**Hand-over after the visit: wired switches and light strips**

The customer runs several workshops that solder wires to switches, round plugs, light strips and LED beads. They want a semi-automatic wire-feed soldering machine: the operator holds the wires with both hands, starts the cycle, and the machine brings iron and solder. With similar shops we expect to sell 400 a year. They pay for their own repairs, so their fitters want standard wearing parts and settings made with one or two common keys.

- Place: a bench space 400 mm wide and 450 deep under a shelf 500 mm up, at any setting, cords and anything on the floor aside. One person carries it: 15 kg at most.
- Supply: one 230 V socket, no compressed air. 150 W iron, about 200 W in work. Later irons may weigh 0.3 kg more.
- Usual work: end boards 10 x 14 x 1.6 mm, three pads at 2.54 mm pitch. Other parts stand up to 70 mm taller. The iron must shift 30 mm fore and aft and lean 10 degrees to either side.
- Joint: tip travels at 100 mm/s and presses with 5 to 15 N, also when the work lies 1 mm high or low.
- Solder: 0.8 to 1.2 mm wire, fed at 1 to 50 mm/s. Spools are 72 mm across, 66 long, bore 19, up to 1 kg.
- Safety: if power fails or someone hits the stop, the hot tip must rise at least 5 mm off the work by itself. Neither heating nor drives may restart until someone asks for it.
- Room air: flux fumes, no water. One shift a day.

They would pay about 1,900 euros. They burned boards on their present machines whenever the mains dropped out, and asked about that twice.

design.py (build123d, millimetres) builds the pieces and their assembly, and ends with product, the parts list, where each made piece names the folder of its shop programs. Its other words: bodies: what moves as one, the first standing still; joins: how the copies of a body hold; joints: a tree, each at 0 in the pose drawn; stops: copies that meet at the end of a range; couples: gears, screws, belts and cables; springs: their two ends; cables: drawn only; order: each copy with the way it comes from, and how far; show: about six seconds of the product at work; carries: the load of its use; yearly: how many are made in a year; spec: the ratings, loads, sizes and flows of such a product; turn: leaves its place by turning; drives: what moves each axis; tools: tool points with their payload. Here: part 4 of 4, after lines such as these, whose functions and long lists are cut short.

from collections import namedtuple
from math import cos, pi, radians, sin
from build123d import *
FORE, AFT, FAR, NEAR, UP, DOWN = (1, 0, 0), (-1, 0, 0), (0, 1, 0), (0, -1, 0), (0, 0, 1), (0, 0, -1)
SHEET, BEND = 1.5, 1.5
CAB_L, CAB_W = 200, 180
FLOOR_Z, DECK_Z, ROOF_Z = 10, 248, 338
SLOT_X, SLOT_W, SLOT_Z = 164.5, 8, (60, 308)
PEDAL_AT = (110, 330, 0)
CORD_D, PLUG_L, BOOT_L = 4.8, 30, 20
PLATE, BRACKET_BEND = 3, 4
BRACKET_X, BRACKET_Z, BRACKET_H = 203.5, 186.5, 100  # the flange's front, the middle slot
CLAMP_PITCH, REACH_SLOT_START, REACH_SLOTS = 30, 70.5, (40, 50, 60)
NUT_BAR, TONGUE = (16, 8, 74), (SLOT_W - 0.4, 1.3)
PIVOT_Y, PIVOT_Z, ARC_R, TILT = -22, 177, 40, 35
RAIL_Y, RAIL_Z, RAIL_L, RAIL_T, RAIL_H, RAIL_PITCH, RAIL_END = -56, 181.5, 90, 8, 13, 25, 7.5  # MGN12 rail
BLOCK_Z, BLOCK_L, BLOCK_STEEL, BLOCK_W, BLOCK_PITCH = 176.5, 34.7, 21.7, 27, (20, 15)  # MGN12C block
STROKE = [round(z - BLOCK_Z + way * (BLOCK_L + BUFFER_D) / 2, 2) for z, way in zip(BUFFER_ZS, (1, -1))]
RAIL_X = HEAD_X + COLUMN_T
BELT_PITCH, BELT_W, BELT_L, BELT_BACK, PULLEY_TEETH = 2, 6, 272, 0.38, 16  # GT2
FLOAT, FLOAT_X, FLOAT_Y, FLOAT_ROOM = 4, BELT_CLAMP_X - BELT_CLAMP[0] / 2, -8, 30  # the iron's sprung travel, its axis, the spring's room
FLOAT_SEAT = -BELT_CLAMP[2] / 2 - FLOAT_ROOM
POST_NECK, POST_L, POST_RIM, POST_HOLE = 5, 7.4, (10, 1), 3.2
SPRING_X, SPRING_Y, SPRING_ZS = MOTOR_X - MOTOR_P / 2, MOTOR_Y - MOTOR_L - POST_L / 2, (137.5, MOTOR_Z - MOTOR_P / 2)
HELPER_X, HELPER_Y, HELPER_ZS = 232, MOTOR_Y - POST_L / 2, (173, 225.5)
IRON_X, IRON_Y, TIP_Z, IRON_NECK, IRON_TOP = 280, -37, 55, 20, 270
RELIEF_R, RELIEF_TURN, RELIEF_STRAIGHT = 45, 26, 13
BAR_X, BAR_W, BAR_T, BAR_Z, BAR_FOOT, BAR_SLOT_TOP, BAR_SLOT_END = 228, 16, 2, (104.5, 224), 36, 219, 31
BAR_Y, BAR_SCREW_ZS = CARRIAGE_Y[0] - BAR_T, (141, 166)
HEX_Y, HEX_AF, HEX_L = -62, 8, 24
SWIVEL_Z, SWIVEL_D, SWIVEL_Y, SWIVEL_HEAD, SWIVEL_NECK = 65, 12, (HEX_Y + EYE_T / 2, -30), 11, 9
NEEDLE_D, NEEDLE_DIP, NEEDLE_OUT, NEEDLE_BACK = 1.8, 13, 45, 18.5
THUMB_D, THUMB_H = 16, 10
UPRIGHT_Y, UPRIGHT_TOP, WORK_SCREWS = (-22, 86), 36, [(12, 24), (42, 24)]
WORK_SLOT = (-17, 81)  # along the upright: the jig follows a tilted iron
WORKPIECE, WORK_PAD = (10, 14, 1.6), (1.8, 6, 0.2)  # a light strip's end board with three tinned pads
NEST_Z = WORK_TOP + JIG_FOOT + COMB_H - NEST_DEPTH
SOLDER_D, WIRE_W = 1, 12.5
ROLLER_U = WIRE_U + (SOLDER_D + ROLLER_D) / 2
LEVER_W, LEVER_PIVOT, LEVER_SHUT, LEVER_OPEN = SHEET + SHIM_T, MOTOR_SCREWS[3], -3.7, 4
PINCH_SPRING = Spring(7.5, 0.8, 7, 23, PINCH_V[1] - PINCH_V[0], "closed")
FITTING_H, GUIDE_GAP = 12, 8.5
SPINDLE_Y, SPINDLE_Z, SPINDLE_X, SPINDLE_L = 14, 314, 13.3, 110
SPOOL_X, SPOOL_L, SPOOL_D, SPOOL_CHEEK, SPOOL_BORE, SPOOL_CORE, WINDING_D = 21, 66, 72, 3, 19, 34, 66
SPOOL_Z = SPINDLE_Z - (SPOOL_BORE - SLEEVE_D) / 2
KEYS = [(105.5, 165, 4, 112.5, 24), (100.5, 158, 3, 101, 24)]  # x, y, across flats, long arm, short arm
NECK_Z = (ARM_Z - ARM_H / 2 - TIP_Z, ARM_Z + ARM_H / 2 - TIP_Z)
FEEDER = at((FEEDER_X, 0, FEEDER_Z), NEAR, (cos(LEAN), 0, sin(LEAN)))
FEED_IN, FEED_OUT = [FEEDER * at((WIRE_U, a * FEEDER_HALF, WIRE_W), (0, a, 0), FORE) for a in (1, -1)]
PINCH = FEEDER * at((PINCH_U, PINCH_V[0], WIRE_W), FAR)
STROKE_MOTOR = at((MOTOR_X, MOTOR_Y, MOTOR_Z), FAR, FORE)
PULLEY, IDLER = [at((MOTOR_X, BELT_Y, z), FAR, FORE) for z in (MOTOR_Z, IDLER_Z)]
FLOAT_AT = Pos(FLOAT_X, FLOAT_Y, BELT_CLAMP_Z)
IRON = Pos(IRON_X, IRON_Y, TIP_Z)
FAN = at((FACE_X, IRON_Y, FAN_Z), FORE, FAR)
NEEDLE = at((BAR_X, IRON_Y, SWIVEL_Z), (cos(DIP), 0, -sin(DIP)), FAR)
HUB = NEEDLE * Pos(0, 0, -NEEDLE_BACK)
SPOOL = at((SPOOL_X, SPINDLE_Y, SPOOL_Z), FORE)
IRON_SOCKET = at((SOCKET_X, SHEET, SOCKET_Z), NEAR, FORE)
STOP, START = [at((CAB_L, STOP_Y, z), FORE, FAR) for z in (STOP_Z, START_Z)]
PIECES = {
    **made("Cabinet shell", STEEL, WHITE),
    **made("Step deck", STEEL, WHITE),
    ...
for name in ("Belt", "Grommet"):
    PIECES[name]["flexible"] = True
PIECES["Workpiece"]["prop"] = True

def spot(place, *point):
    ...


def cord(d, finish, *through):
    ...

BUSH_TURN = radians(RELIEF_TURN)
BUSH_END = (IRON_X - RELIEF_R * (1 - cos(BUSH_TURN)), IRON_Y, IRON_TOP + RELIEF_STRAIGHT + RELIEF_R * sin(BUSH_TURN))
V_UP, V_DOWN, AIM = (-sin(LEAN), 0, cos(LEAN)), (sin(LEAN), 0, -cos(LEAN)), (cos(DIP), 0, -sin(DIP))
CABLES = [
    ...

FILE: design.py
    cord(CORD_D, "black rubber", ("frame", spot(IRON_SOCKET, 0, 0, PLUG_L), NEAR), ("frame", spot(IRON_SOCKET, 0, 0, PLUG_L + BOOT_L), NEAR),
         ("frame", (55.5, -64, 137), FORE), ("frame", (70, -48, 142), (-0.05, 1, 0.35)), ("frame", (53, -19, 154.5), (-0.8, 0.55, 0)),
         ("frame", (27.5, -24, 139), (-0.1, -0.85, -0.5)), ("frame", (43, -39, 129.5), (0.85, -0.45, 0.2)), ("frame", (67, -56, 147), (0.75, -0.3, 0.6)),
         ("frame", (126.5, -58, 198.5), (0.68, 0.12, 0.72)), ("bracket", (193, -44, 276.5), (0.7, 0.1, 0.7)), ("slide", (253, -37, 310), (1, 0, 0.08)),
         ("slide", BUSH_END, (sin(BUSH_TURN), 0, -cos(BUSH_TURN))), ("slide", (IRON_X, IRON_Y, IRON_TOP + RELIEF_STRAIGHT), DOWN),
         ("slide", spot(IRON, 0, 0, NECK_Z[1] + 45), DOWN)),
    # Solder: bare from the spool through the feeder, in the PTFE tube (cut to suit the setting) to the needle, and out under the tip
    cord(SOLDER_D, "tin", ("frame", (SPOOL_X + 10, SPINDLE_Y - (WINDING_D + SOLDER_D) / 2, SPOOL_Z + 2), (0.36, 0, -1)),
         ("lever", spot(FEED_IN, 0, 0, FITTING_H + 6), (0.3, 0.05, -1)), ("lever", spot(FEED_IN, 0, 0, FITTING_H), V_DOWN), ("frame", spot(FEED_OUT, 0, 0, FITTING_H), V_DOWN)),
    cord(4, "white plastic", ("frame", spot(FEED_OUT, 0, 0, FITTING_H), V_DOWN), ("frame", (93.5, -16, 112.5), (0.55, -0.13, -0.8)),
         ("frame", (150, -28, 77.5), (1, -0.2, -0.2)), ("needle", HUB.position, AIM)),
    cord(SOLDER_D, "tin", ("needle", HUB.position, AIM), ("needle", spot(NEEDLE, 0, 0, NEEDLE_OUT + 11), AIM)),
]


# ================================================================ Links, joints and order of assembly

def one(*names):
    return [f"{name}-1" for name in names]


def many(name, count):
    return [f"{name}-{k + 1}" for k in range(count)]


def put(copies, way=None, travel=20):
    copies = [copies] if isinstance(copies, str) else copies
    return {"put": copies, "from": way, "travel": travel} if way else {"put": copies}


def inside(copies, *moves, out=FAR):
    """Comes in through the cabinet's open side or back."""
    return {**put(copies), "path": [*moves, tuple(Vector(out) * 220)]}


def group(name, *steps):
    return {"group": name, "steps": list(steps)}


def joint(name, kind, on, moves, point, axis, **more):
    return {"name": name, "type": kind, "on": on, "moves": moves, "at": tuple(point), "axis": axis, **more}


def stop(name, value, *between):
    return {"joint": name, "at": value, "between": between}


IRON_BODY = one("Iron grip", "Iron handle", "Iron cap", "Iron cord bush", "Iron terminal board", "Iron heater", "Iron barrel", "Iron tip")
RUNNER = one("Rail block", "Block ball returns", "Block wipers")
SHELL_NUTS, CHASSIS_NUTS = many("Shell clinch nut", 15), many("Chassis clinch nut", 7)
LEDGE_TOOLS = one("Spare slim tip") + many("Spare broad tip", 2)
TIP_GAP = round(TIP_Z - NEST_Z - WORKPIECE[2] - WORK_PAD[2], 2)
HEIGHT = (-STROKE[1] - TIP_GAP, SLOT_Z[1] - BRACKET_Z - NUT_BAR[2] / 2)
REACH = (SLOT_X + 2.5 - (BRACKET_X - REACH_SLOT_START + REACH_SLOTS[0]), SLOT_X - 2.5 - (BRACKET_X - REACH_SLOT_START))
NEEDLE_HEIGHT = (BAR_SCREW_ZS[1] + 2.5 - BAR_SLOT_TOP, RAIL_Z - RAIL_L / 2 - STROKE[1] - BAR_Z[0] - BAR_T - THUMB_H)
NEEDLE_SIDE = (BAR_Y + BAR_T + THUMB_D / 2 - HEX_Y, BAR_Y + BAR_SLOT_END - 2.5 - HEX_Y)
DIP_RANGE = (-NEEDLE_DIP, 104)  # from level, just under the guard coil, until the hub meets the fan
WORK_SIDE = (WORK_SCREWS[1][0] + 2 - WORK_SLOT[1], WORK_SCREWS[0][0] - 2 - WORK_SLOT[0])
RAISED = {"head height": 60}  # the needle is well over the jig
PRESS = 1.5  # the stroke runs on by this much after the tip has landed

ORDER = [
    put("Cabinet shell-1"),
    group("deck", put("Step deck-1"), put("Spindle doubler-1", FORE, 30)), put("@deck", AFT, 140),
    inside(SHELL_NUTS[:4:2], (0, 0, 30), (0, 50, 0), out=AFT), inside(SHELL_NUTS[1:4:2], (0, 0, 30), out=AFT), put(SHELL_NUTS[4:6], FORE, 5),
    inside(SHELL_NUTS[6:10], (0, -30, 0), (-30, 0, 30)), inside(SHELL_NUTS[10], (0, -30, 0), (0, 0, -30)),
    inside(SHELL_NUTS[11:], (-30, 0, 0), (0, 0, -10)), inside(many("Work plate clinch nut", 2), (-30, 0, 0), (0, 0, 20)),
    put(many("Contactor clinch nut", 2), DOWN), put("Wall liner-1", FAR, 200),
    put("Earth stud-1", DOWN), put("Earth terminal-1", UP), put("Earth lock washer-4", UP), put("Earth nut-4", UP),
    *[put(tag, UP) for tag in many("Earth terminal", 4)[1:]], put("Earth lock washer-1", UP), put("Earth nut-1", UP),
    *[put([f"Foot-{k}", f"Foot washer-{k}"], DOWN) for k in range(1, 5)], put(many("Foot screw", 4), DOWN),
    put("Grommet-1", AFT), group("nut bar", put("Nut bar-1"), put(many("Felt pad", 2), FAR)), put("@nut bar", FAR, 200),
    group("slot guard", put("Slot guard-1"), put(many("Guard clinch nut", 2), AFT)), inside("@slot guard", (-19, 0, 0)), put(many("Guard screw", 2), FORE),
    put("Iron socket-1", FAR), put("Iron socket nut-1", NEAR),

    group("spindle", put("Spindle bolt-1"), put("Spindle lock washer-1", FORE, 120), put("Spindle washer-1", FORE, 120), put("Spool sleeve-1", FORE, 120),
          put(one("Spool reel", "Solder winding"), FORE, 120), put("Spindle washer-2", FORE, 40), put("Spindle collar-1", FORE, 40),
          put("Spindle collar-2", FORE, 40), put("Spindle nut-1", FORE, 40), put("Spindle washer-3", FORE, 40)),
    put("@spindle", AFT, 40), inside("Spindle washer-4", (25, 0, 0), (0, 0, -20)), inside("Spindle nut-2", (25, 0, 0), (0, 0, -20)),

    group("feeder frame", put("Feeder frame-1"), put(["Tube fitting-2", "Fitting collar-2"], V_DOWN), put("Fitting washer-1", V_UP), put("Fitting nut-2", V_UP),
          put("Guide tube-2", V_DOWN, 40), put("Pinch screw-1", V_DOWN)),
    put(one("Feed motor stator", "Feed motor bearings", "Feed motor rotor"), FAR, 210),
    put("@feeder frame", NEAR, 40), put("Feeder washer-1", NEAR, 30), put("Feeder lock washer-1", NEAR, 30),
    put(many("Feeder screw", 2) + one("Upper feeder screw"), NEAR, 30),
    put("Drive wheel-1", NEAR), put("Wheel set screw-1", V_UP), put("Lever shim-1", NEAR), put("Spring seat-1", V_UP), put("Pinch spring-1", V_UP),
    group("lever", put("Pinch lever-1"), put("Roller standoff-1", FAR), put(["Tube fitting-1", "Fitting collar-1"], V_UP), put("Fitting nut-1", V_DOWN, 8),
          put(one("Pinch roller inner ring", "Pinch roller outer ring"), NEAR), put("Roller shim-1", NEAR), put("Roller screw-1", NEAR), put("Guide tube-1", V_UP, 40)),
    put("@lever", V_UP, 40), put("Pivot bush-1", NEAR, 30), put("Pivot screw-1", NEAR, 30),

    put(one("Touchscreen", "Touchscreen glass"), FORE, 40), put(many("Touchscreen screw", 4), FORE),
    put(one("Emergency stop body", "Emergency stop button"), FORE, 40), put("Emergency stop nut-1", AFT, 40),
    put(one("Start button body", "Start button"), FORE, 40), put("Start button nut-1", AFT, 40),
    # The supply's leads are screwed on before the chassis goes in.
    group("chassis", put("Chassis plate-1"), put(CHASSIS_NUTS[:2], UP), put(CHASSIS_NUTS[2], AFT), put(CHASSIS_NUTS[3:] + many("Board standoff", 4) + one("Clip clinch nut"), NEAR),
          put("Power supply-1", NEAR), put(many("Supply lock washer", 4), FAR), put(many("Supply screw", 4), FAR),
          put(many("Stepper driver", 2), FAR), put(many("Driver screw", 4), FAR, 70),
          put("Controller board-1", FAR), put(many("Board screw", 4), FAR), put("Cable clip-1", FAR), put("Clip screw-1", FAR)),
    put("@chassis", AFT, 210), put(many("Chassis screw", 2), DOWN), put("Chassis screw-3", FORE),
    inside("Soldering station-1", (-5, 0, 0), (0, 0, 12), out=AFT), put(many("Station screw", 4), DOWN),
    inside("Contactor-1", (0, 0, 12), out=AFT), put(many("Contactor screw", 2), UP, 70),

    group("work plate", put("Work plate-1"), put("Jig base-1", UP), put(many("Jig base screw", 2), DOWN), put("Wire comb-1", UP, 30),
          put("Jig cheek-1", NEAR), put(many("Jig clamp screw", 2), NEAR, 30)),
    put("@work plate", FORE), put(many("Work plate washer", 2), FORE), put(many("Work plate screw", 2), FORE),

    group("sensor", put("Sensor strip-1"), put("Home sensor-1", FAR), put(many("Sensor screw", 2), NEAR)),
    group("drive", put("Drive plate-1"), put("Spring post-1", NEAR), put("Post screw-1", NEAR),
          put(one("Stroke motor stator", "Stroke motor bearings", "Stroke motor rotor"), NEAR, 40), put("Motor screw-1", FAR),
          put("Motor pulley-1", FAR, 30), put("Pulley set screw-1", DOWN, 10), put("Pulley set screw-2", FORE, 10), put(one("Idler race", "Idler pulley"), FAR),
          put("Idler screw-1", FAR, 30),
          {"put": ["Belt-1"], "in_place": "wound"},  # the endless belt is slipped over both pulleys with the idler slid up
          put("Idler washer-1", NEAR), put("Idler nut-1", NEAR),
          {"put": ["Belt clamp-1"], "path": [(-1.5, 0, 0), (0, 30, 0)]}, put("Belt pad-1", FORE), put(many("Belt clamp screw", 2), FORE),
          put("@sensor", FAR), put(many("Strip lock washer", 2), FAR), put(many("Strip screw", 2), FAR), put("Motor post-1", NEAR), put("Motor post screw-1", NEAR, 60)),
    group("carriage", put("Carriage-1"), put(many("Carriage clinch nut", 2), FAR),
          put("Anchor washer-1", NEAR), put("Anchor screw-1", NEAR), put("Spring anchor-1", FAR, 12),
          put("Anchor screw-2", FORE), put("Spring anchor-2", AFT), put(many("Arm spacer", 2), FORE), put(many("Spacer screw", 2), AFT)),
    group("head", put("Head plate-1"), put("Tilt clinch nut-1", FORE), put("Rail column-1", FORE), put("@drive", FORE, 60), put(many("Head plate screw", 6), AFT),
          put("Rail-1", FORE), put(many("Rail screw", 4), FORE), put(RUNNER, DOWN, 80),
          put(many("Buffer sleeve", 2), FORE), put(many("End buffer", 2), FORE), put(many("Buffer screw", 2), FORE),
          put("@carriage", FORE, 50), put(many("Block screw", 4), FORE), put("Float guide-1", FAR), put(many("Float guide screw", 2), FORE),
          {"put": ["Float spring-1"], "path": [(-10, 0, 0), (0, 30, 0)]}, put("Float pin-1", DOWN, 100), put("Float set screw-1", FAR),
          put("Home flag-1", FORE), put(many("Flag screw", 2), FORE),
          put("Return spring-1", AFT), put("Helper spring-1", AFT, 10),
          put(one("Fan frame", "Fan rotor"), FORE), put(many("Fan washer", 2), FORE), put(many("Fan screw", 2), FORE),
          put("Iron arm-1", FORE), put("Iron clamp-1", FORE), put(many("Arm screw", 2), FORE, 70),
          put(IRON_BODY, UP, 120), put(one("Iron nut", "Iron guard coil"), DOWN, 100), put("Iron clamp screw-1", FAR, 30),
          put("Head bracket-1", AFT), put(many("Tilt washer", 2), AFT), put(one("Tilt pivot screw", "Tilt screw"), AFT)),
    put("@head", NEAR, 40), put(many("Bracket washer", 3), NEAR), put(many("Bracket screw", 3), NEAR),
    group("needle", put("Needle hub-1"), put("Needle-1", AIM)),
    group("needle holder", put("Needle bar-1"), put("Hexagon post-1", DOWN), put("Thumb screw-1", UP), put("Eye bolt-1", DOWN),
          put("Needle swivel-1", FAR), put("Swivel screw-1", NEAR), put("@needle", tuple(-Vector(AIM)), 60), put("Swivel set screw-1", FAR)),
    put("@needle holder", NEAR, 70), put(many("Needle bar screw", 2), NEAR), put("Feed tube end-1", tuple(-Vector(AIM))),
    put(one("Iron plug", "Iron plug boot"), NEAR), put("Fan connector-1", NEAR),

    group("side cover", put("Side cover-1"), put(many("Cover clinch nut", 2), FORE), put("Pedal socket-1", NEAR), put("Pedal socket nut-1", FAR),
          put("Earth stud-3", FAR), put("Earth terminal-6", NEAR), put("Earth lock washer-3", NEAR), put("Earth nut-3", NEAR)),
    put("@side cover", FAR, 30), put(many("Side cover screw", 5), FAR),
    group("rear cover", put("Rear cover-1"), put("Earth stud-2", AFT), put("Earth terminal-5", FORE), put("Earth lock washer-2", FORE), put("Earth nut-2", FORE),
          put(many("Inlet clinch nut", 2), FORE), put("Mains inlet-1", AFT, 40), put(many("Inlet screw", 2), AFT)),
    # The inlet's leads are pushed on, in insulated receptacles, while the cover stands beside the cabinet.
    put("@rear cover", AFT), put(many("Rear cover screw", 4), AFT),
    put("Pedal plug-1", FAR), put(one("Foot switch", "Foot switch tread"), UP),
    put(LEDGE_TOOLS + one("Large hex key", "Small hex key"), UP, 100), put("Workpiece-1", NEAR, 40),
]

product = {
    "name": "Semi-automatic wire-feed soldering machine",
    "yearly": 400,
    "pieces": PIECES,
    "bodies": {
        "frame": one("Cabinet shell"),  # with the foot switch and the fan connector, which only hang on their cables
        "nut bar": one("Nut bar") + many("Bracket screw", 3) + many("Bracket washer", 3) + many("Felt pad", 2),
        "bracket": one("Head bracket"),
        "head": one("Head plate", "Tilt clinch nut", "Rail column", "Drive plate", "Rail", "Stroke motor stator", "Stroke motor bearings", "Belt", "Idler race",
                    "Idler screw", "Idler washer", "Idler nut", "Sensor strip", "Home sensor", "Return spring", "Helper spring", "Tilt pivot screw", "Tilt screw",
                    "Motor screw", "Spring post", "Post screw", "Motor post", "Motor post screw")
        + many("Tilt washer", 2) + many("Head plate screw", 6) + many("Rail screw", 4) + many("Buffer sleeve", 2) + many("End buffer", 2) + many("Buffer screw", 2)
        + many("Strip screw", 2) + many("Strip lock washer", 2) + many("Sensor screw", 2),
        "belt clamp": one("Belt clamp", "Belt pad", "Float pin", "Float set screw") + many("Belt clamp screw", 2),
        "slide": RUNNER + IRON_BODY + one("Carriage", "Float guide", "Float spring", "Home flag", "Anchor washer", "Fan frame", "Iron arm", "Iron clamp", "Iron clamp screw", "Iron nut", "Iron guard coil")
        + many("Block screw", 4) + many("Float guide screw", 2) + many("Flag screw", 2) + many("Anchor screw", 2) + many("Spring anchor", 2) + many("Fan screw", 2) + many("Arm spacer", 2)
        + many("Arm screw", 2) + many("Spacer screw", 2) + many("Fan washer", 2) + many("Needle bar screw", 2) + many("Carriage clinch nut", 2),
        "stroke rotor": one("Stroke motor rotor", "Motor pulley") + many("Pulley set screw", 2),
        "idler": one("Idler pulley"),
        "fan": one("Fan rotor"),
        "needle bar": one("Needle bar"),
        "needle post": one("Hexagon post", "Thumb screw", "Eye bolt"),
        "needle": one("Needle swivel", "Swivel screw", "Needle", "Needle hub", "Feed tube end", "Swivel set screw"),
        "work plate": one("Work plate", "Jig base", "Jig cheek", "Wire comb", "Workpiece") + many("Jig base screw", 2) + many("Jig clamp screw", 2),
        "feed wheel": one("Feed motor rotor", "Drive wheel", "Wheel set screw"),
        "lever": one("Pinch lever", "Roller standoff", "Pinch roller inner ring", "Roller shim", "Roller screw", "Tube fitting", "Fitting collar", "Fitting nut", "Guide tube"),
        "roller": one("Pinch roller outer ring"),
        "spool": one("Spool reel", "Solder winding"),
        "stop button": one("Emergency stop button"),
        "start button": one("Start button"),
        "tread": one("Foot switch tread"),
        "large key": one("Large hex key"),
        "small key": one("Small hex key"),
    },
    "joins": [
        ["Step deck-1", "Cabinet shell-1", "weld"], ["Spindle doubler-1", "Step deck-1", "weld"],  # spot welds
        # Self-clinching parts: the sheet flows into their knurl and undercut, which are drawn as a plain shank
        *[[copy, sheet, "press"] for sheet, copies in (
            ("Cabinet shell-1", SHELL_NUTS + many("Work plate clinch nut", 2) + many("Contactor clinch nut", 2) + ["Earth stud-1"]),
            ("Rear cover-1", many("Inlet clinch nut", 2) + ["Earth stud-2"]), ("Side cover-1", many("Cover clinch nut", 2) + ["Earth stud-3"]),
            ("Slot guard-1", many("Guard clinch nut", 2)), ("Chassis plate-1", CHASSIS_NUTS + many("Board standoff", 4) + one("Clip clinch nut")),
            ("Head plate-1", one("Tilt clinch nut")), ("Carriage-1", many("Carriage clinch nut", 2)), ("Pinch lever-1", one("Roller standoff"))) for copy in copies],
        ["Grommet-1", "Step deck-1", "snap"], ["Wall liner-1", "Cabinet shell-1", "glue"], *[[pad, "Nut bar-1", "glue"] for pad in many("Felt pad", 2)],
        ["Needle-1", "Needle hub-1", "glue"], ["Workpiece-1", "Wire comb-1", "rests"],
        ["Iron grip-1", "Iron clamp-1", "clamp"], ["Wire comb-1", "Jig cheek-1", "clamp"],
        # The fittings' collets grip the tubes; the lower one runs on as the white one of the cables, to its threaded end in the needle's hub
        *[[f"Guide tube-{k}", f"Tube fitting-{k}", "press"] for k in (1, 2)],
        *[[copy, "Cabinet shell-1", "rests"] for copy in LEDGE_TOOLS],
        # The eye bolt, the set screws on both motor shafts and the fixed screws of slide and feeder take thread locker, which is no join here
    ],
    "joints": [
        # The seven hand settings move only with their clamp screws eased; these screws have no joints of their own
        joint("head height", "slide", "frame", "nut bar", (SLOT_X, SHEET, BRACKET_Z), UP, range=HEIGHT, after={"stroke": STROKE[1]},
              holds_by=one("Nut bar", "Cabinet shell")),
        joint("head reach", "slide", "nut bar", "bracket", (SLOT_X, -PLATE / 2, BRACKET_Z), FORE, range=REACH, holds_by=one("Bracket washer", "Head bracket")),
        joint("head tilt", "hinge", "bracket", "head", (BRACKET_X, PIVOT_Y, PIVOT_Z), FORE, range=(-TILT, TILT), holds_by=["Tilt washer-2", "Head bracket-1"]),
        joint("work side", "slide", "frame", "work plate", (CAB_L, *WORK_SCREWS[0]), FAR, range=WORK_SIDE, holds_by=one("Work plate washer", "Work plate")),
        # With the head as low as it stands, the work ends the stroke before the lower buffer does.
        joint("stroke", "slide", "head", "belt clamp", (RAIL_X + 5, RAIL_Y, BLOCK_Z), UP, range=STROKE, after={"head height": 15}),
        joint("float", "slide", "belt clamp", "slide", FLOAT_AT.position, UP, range=(0, FLOAT)),
        joint("stroke rotor", "hinge", "head", "stroke rotor", STROKE_MOTOR.position, FAR),
        joint("idler", "hinge", "head", "idler", IDLER.position, FAR),
        joint("fan", "hinge", "slide", "fan", FAN.position, FORE),
        # The needle is set with the slide at rest, at the top, so that every setting clears the whole stroke.
        joint("needle height", "slide", "slide", "needle bar", (BAR_X, BAR_Y, BAR_SCREW_ZS[0]), UP, range=NEEDLE_HEIGHT, after={**RAISED, "stroke": STROKE[1]},
              holds_by=one("Needle bar screw", "Needle bar")),
        # With the feed tube on, the needle swings about 30 degrees aside and 45 down; the tube is no stop here
        joint("needle aim", "turn-slide", "needle bar", "needle post", (BAR_X, HEX_Y, BAR_Z[0]), FAR, about=UP, range={"slide": NEEDLE_SIDE, "turn": (-30, 30)},
              holds_by=one("Hexagon post", "Needle bar")),
        joint("needle dip", "hinge", "needle post", "needle", (BAR_X, HEX_Y, SWIVEL_Z), FAR, range=DIP_RANGE, after=RAISED,
              holds_by=one("Needle swivel", "Eye bolt")),
        joint("feed", "hinge", "frame", "feed wheel", FEEDER.position, FAR),
        # The roller rests on the solder; without any, the spring shuts it on the wheel.
        joint("pinch", "hinge", "frame", "lever", (FEEDER * Pos(*LEVER_PIVOT, LEVER_W)).position, NEAR, range=(LEVER_SHUT, LEVER_OPEN), holds_by="load"),
        joint("roller", "hinge", "lever", "roller", (FEEDER * Pos(ROLLER_U, 0, WIRE_W)).position, NEAR),
        joint("spool", "hinge", "frame", "spool", SPOOL.position, FORE, slack=True),
        joint("stop button", "slide", "frame", "stop button", STOP.position, AFT, range=(0, 4)),
        joint("start button", "slide", "frame", "start button", START.position, AFT, range=(0, 2.5)),
        joint("pedal", "hinge", "frame", "tread", Vector(PEDAL_AT) + (0, 24, 22), AFT, range=(0, 5)),
        *[joint(name, "slide", "frame", name, (*key[:2], ROOF_Z), UP, range=(0, 100), loose=True) for name, key in zip(("large key", "small key"), KEYS)],
    ],
    "stops": [
        stop("head height", HEIGHT[0], "Iron tip-1", "Workpiece-1"), stop("head height", HEIGHT[1], "Nut bar-1", "Cabinet shell-1"),
        *[stop("head reach", end, "Bracket screw-1", "Head bracket-1") for end in REACH],
        *[stop("head tilt", end, "Tilt screw-1", "Head bracket-1") for end in (-TILT, TILT)],
        *[stop("stroke", end, "Block wipers-1", buffer) for end, buffer in zip(STROKE, many("End buffer", 2))],
        *[stop("float", end, "Belt clamp-1", "Float guide-1") for end in (0, FLOAT)],
        *[stop("work side", end, screw, "Work plate-1") for end, screw in zip(WORK_SIDE[::-1], many("Work plate screw", 2))],
        stop("needle height", NEEDLE_HEIGHT[0], "Needle bar screw-2", "Needle bar-1"), stop("needle height", NEEDLE_HEIGHT[1], "Thumb screw-1", "Rail column-1"),
        stop("needle dip", DIP_RANGE[1], "Needle hub-1", "Fan frame-1"),
        stop("pinch", LEVER_SHUT, "Pinch roller outer ring-1", "Drive wheel-1"), stop("pinch", LEVER_OPEN, "Pinch lever-1", "Feeder screw-2"),
    ],
    "couples": [
        {"follows": "stroke rotor", "drive": "stroke", "ratio": -360 / (PULLEY_TEETH * BELT_PITCH), "between": one("Motor pulley", "Belt clamp"), "belt": "Belt-1"},
        {"follows": "idler", "drive": "stroke rotor", "between": one("Idler pulley", "Motor pulley"), "belt": "Belt-1"},
    ],
    "springs": [
        *[{"copy": copy, "from": ["slide", (x, y, zs[0] - POST_NECK / 2)], "to": ["head", (x, y, zs[1] + POST_NECK / 2)]}
          for copy, x, y, zs in (("Return spring-1", SPRING_X, SPRING_Y, SPRING_ZS), ("Helper spring-1", HELPER_X, HELPER_Y, HELPER_ZS))],
        {"copy": "Float spring-1", "from": ["slide", spot(FLOAT_AT, 0, 0, FLOAT_SEAT)], "to": ["belt clamp", spot(FLOAT_AT, 0, 0, FLOAT_SEAT + FLOAT_ROOM)]},
        {"copy": "Pinch spring-1", "from": ["frame", tuple(PINCH.position)], "to": ["lever", tuple((PINCH * Pos(0, 0, PINCH_SPRING.fitted)).position)]},
    ],
    # Half of the motors' 0.4 N m holding torque is counted on when they run. That is 39 N on the slide; the belt allows 26 in steady work.
    "drives": [
        {"joint": "stroke", "by": one("Stroke motor stator", "Stroke motor rotor"), "rated": 26, "peak": 45, "speed": 100},
        {"joint": "feed", "by": one("Feed motor stator", "Feed motor rotor"), "rated": 0.2, "peak": 0.35, "speed": 520},
    ],
    "tools": [{"on": "Iron tip-1", "at": (IRON_X, IRON_Y, TIP_Z), "payload_kg": 0.3}],  # an estimated allowance for a heavier iron
    # Rails. 230 V, 1.2 A: fused inlet (T 3.15 A) and its switch, then the power supply, and through two poles of the contactor the soldering station; 0.75 mm2.
    #   Earth: a stud on the floor and one on each cover; station and supply have their own wires from the floor stud.
    #   The mains cord that plugs into the inlet is left out
    #   36 V high frequency, 4.2 A: soldering station to the iron's heater, with thermocouple and earth, by the GX16 plug and the 4.8 cord.
    #   24 V, 4.5 A: power supply through the contactor's third pole to both stepper drivers (1.2 A each), to its coil (0.13 A) and to the board (0.4 A, fused); 0.5 mm2.
    #   5 V, 0.5 A: the board's converter, for the processor, the drivers' inputs and the home sensor.
    # Feed motor, 1.5 A: Stepper driver-1 (2.2 A peak), 3.5 cable. Stroke motor, 1.5 A: Stepper driver-2, 4.5 cable through the grommet.
    # Board: step and direction to each driver, serial line and 24 V to the touchscreen, inputs of foot switch (by the GX12 plug), stop button and ready contact (grey cables);
    #   fan on its transistor (3 cable, white connector) and home sensor on its input (3 cable, three cores), both through the grommet.
    # The stop button drops the contactor, which cuts drives and heater; its second contact halts the board's steps. After a stop or a mains failure
    #   only the start button pulls the contactor in again. The pedal counts only while the station's ready contact is closed.
    # There is no brake: at the work the two springs pull with 18 N against 10 N of weight, detent and friction, and lift the iron 19 mm, to its upper buffer (15 with the payload).
    # The belt presses through the float spring, 20 to 23 N, which leaves 6 to 10 N on the tip, and 3 at the stroke's lower end.
    "cables": CABLES,
    "order": ORDER,
    "show": [
        {"move": {"stroke": 10, "head reach": 8, "head height": 30, "needle dip": -4}, "seconds": 0.6},
        {"move": {"head height": 0, "head reach": 0, "head tilt": -12, "work side": -27}, "seconds": 0.7},
        {"move": {"head tilt": 0, "work side": 0, "needle dip": -2}, "seconds": 0.6},
        {"move": {"pedal": 5}, "seconds": 0.2},
        {"move": {"feed": 180, "roller": 124, "spool": 30, "pedal": 0}, "seconds": 0.7, "steady": True},
        {"move": {"stroke": -TIP_GAP}, "seconds": 0.7},
        {"move": {"stroke": -TIP_GAP - PRESS, "float": PRESS}, "seconds": 0.2},
        {"move": {"feed": 360, "roller": 248, "spool": 60}, "seconds": 0.9, "steady": True},
        {"move": {"feed": 320, "roller": 220, "stroke": -TIP_GAP, "float": 0}, "seconds": 0.3},
        {"move": {"stroke": 10, "fan": 1080}, "seconds": 0.8},
        {"move": {"stroke": 0, "needle dip": 0}, "seconds": 0.5},
    ],
    "carries": [{"on": ["Spool sleeve-1"], "newtons": 10}],
    "spec": {"grams": 11000, "volts": 230, "watts": 200,
             "hot": {"Iron heater-1": 420, "Iron tip-1": 380, "Iron grip-1": 50},  # the grip is no heater, it only gets about this warm
             "loads": [{"on": "Iron tip-1", "newtons": 10, "way": UP, "at": (IRON_X, IRON_Y, TIP_Z)}]},
}
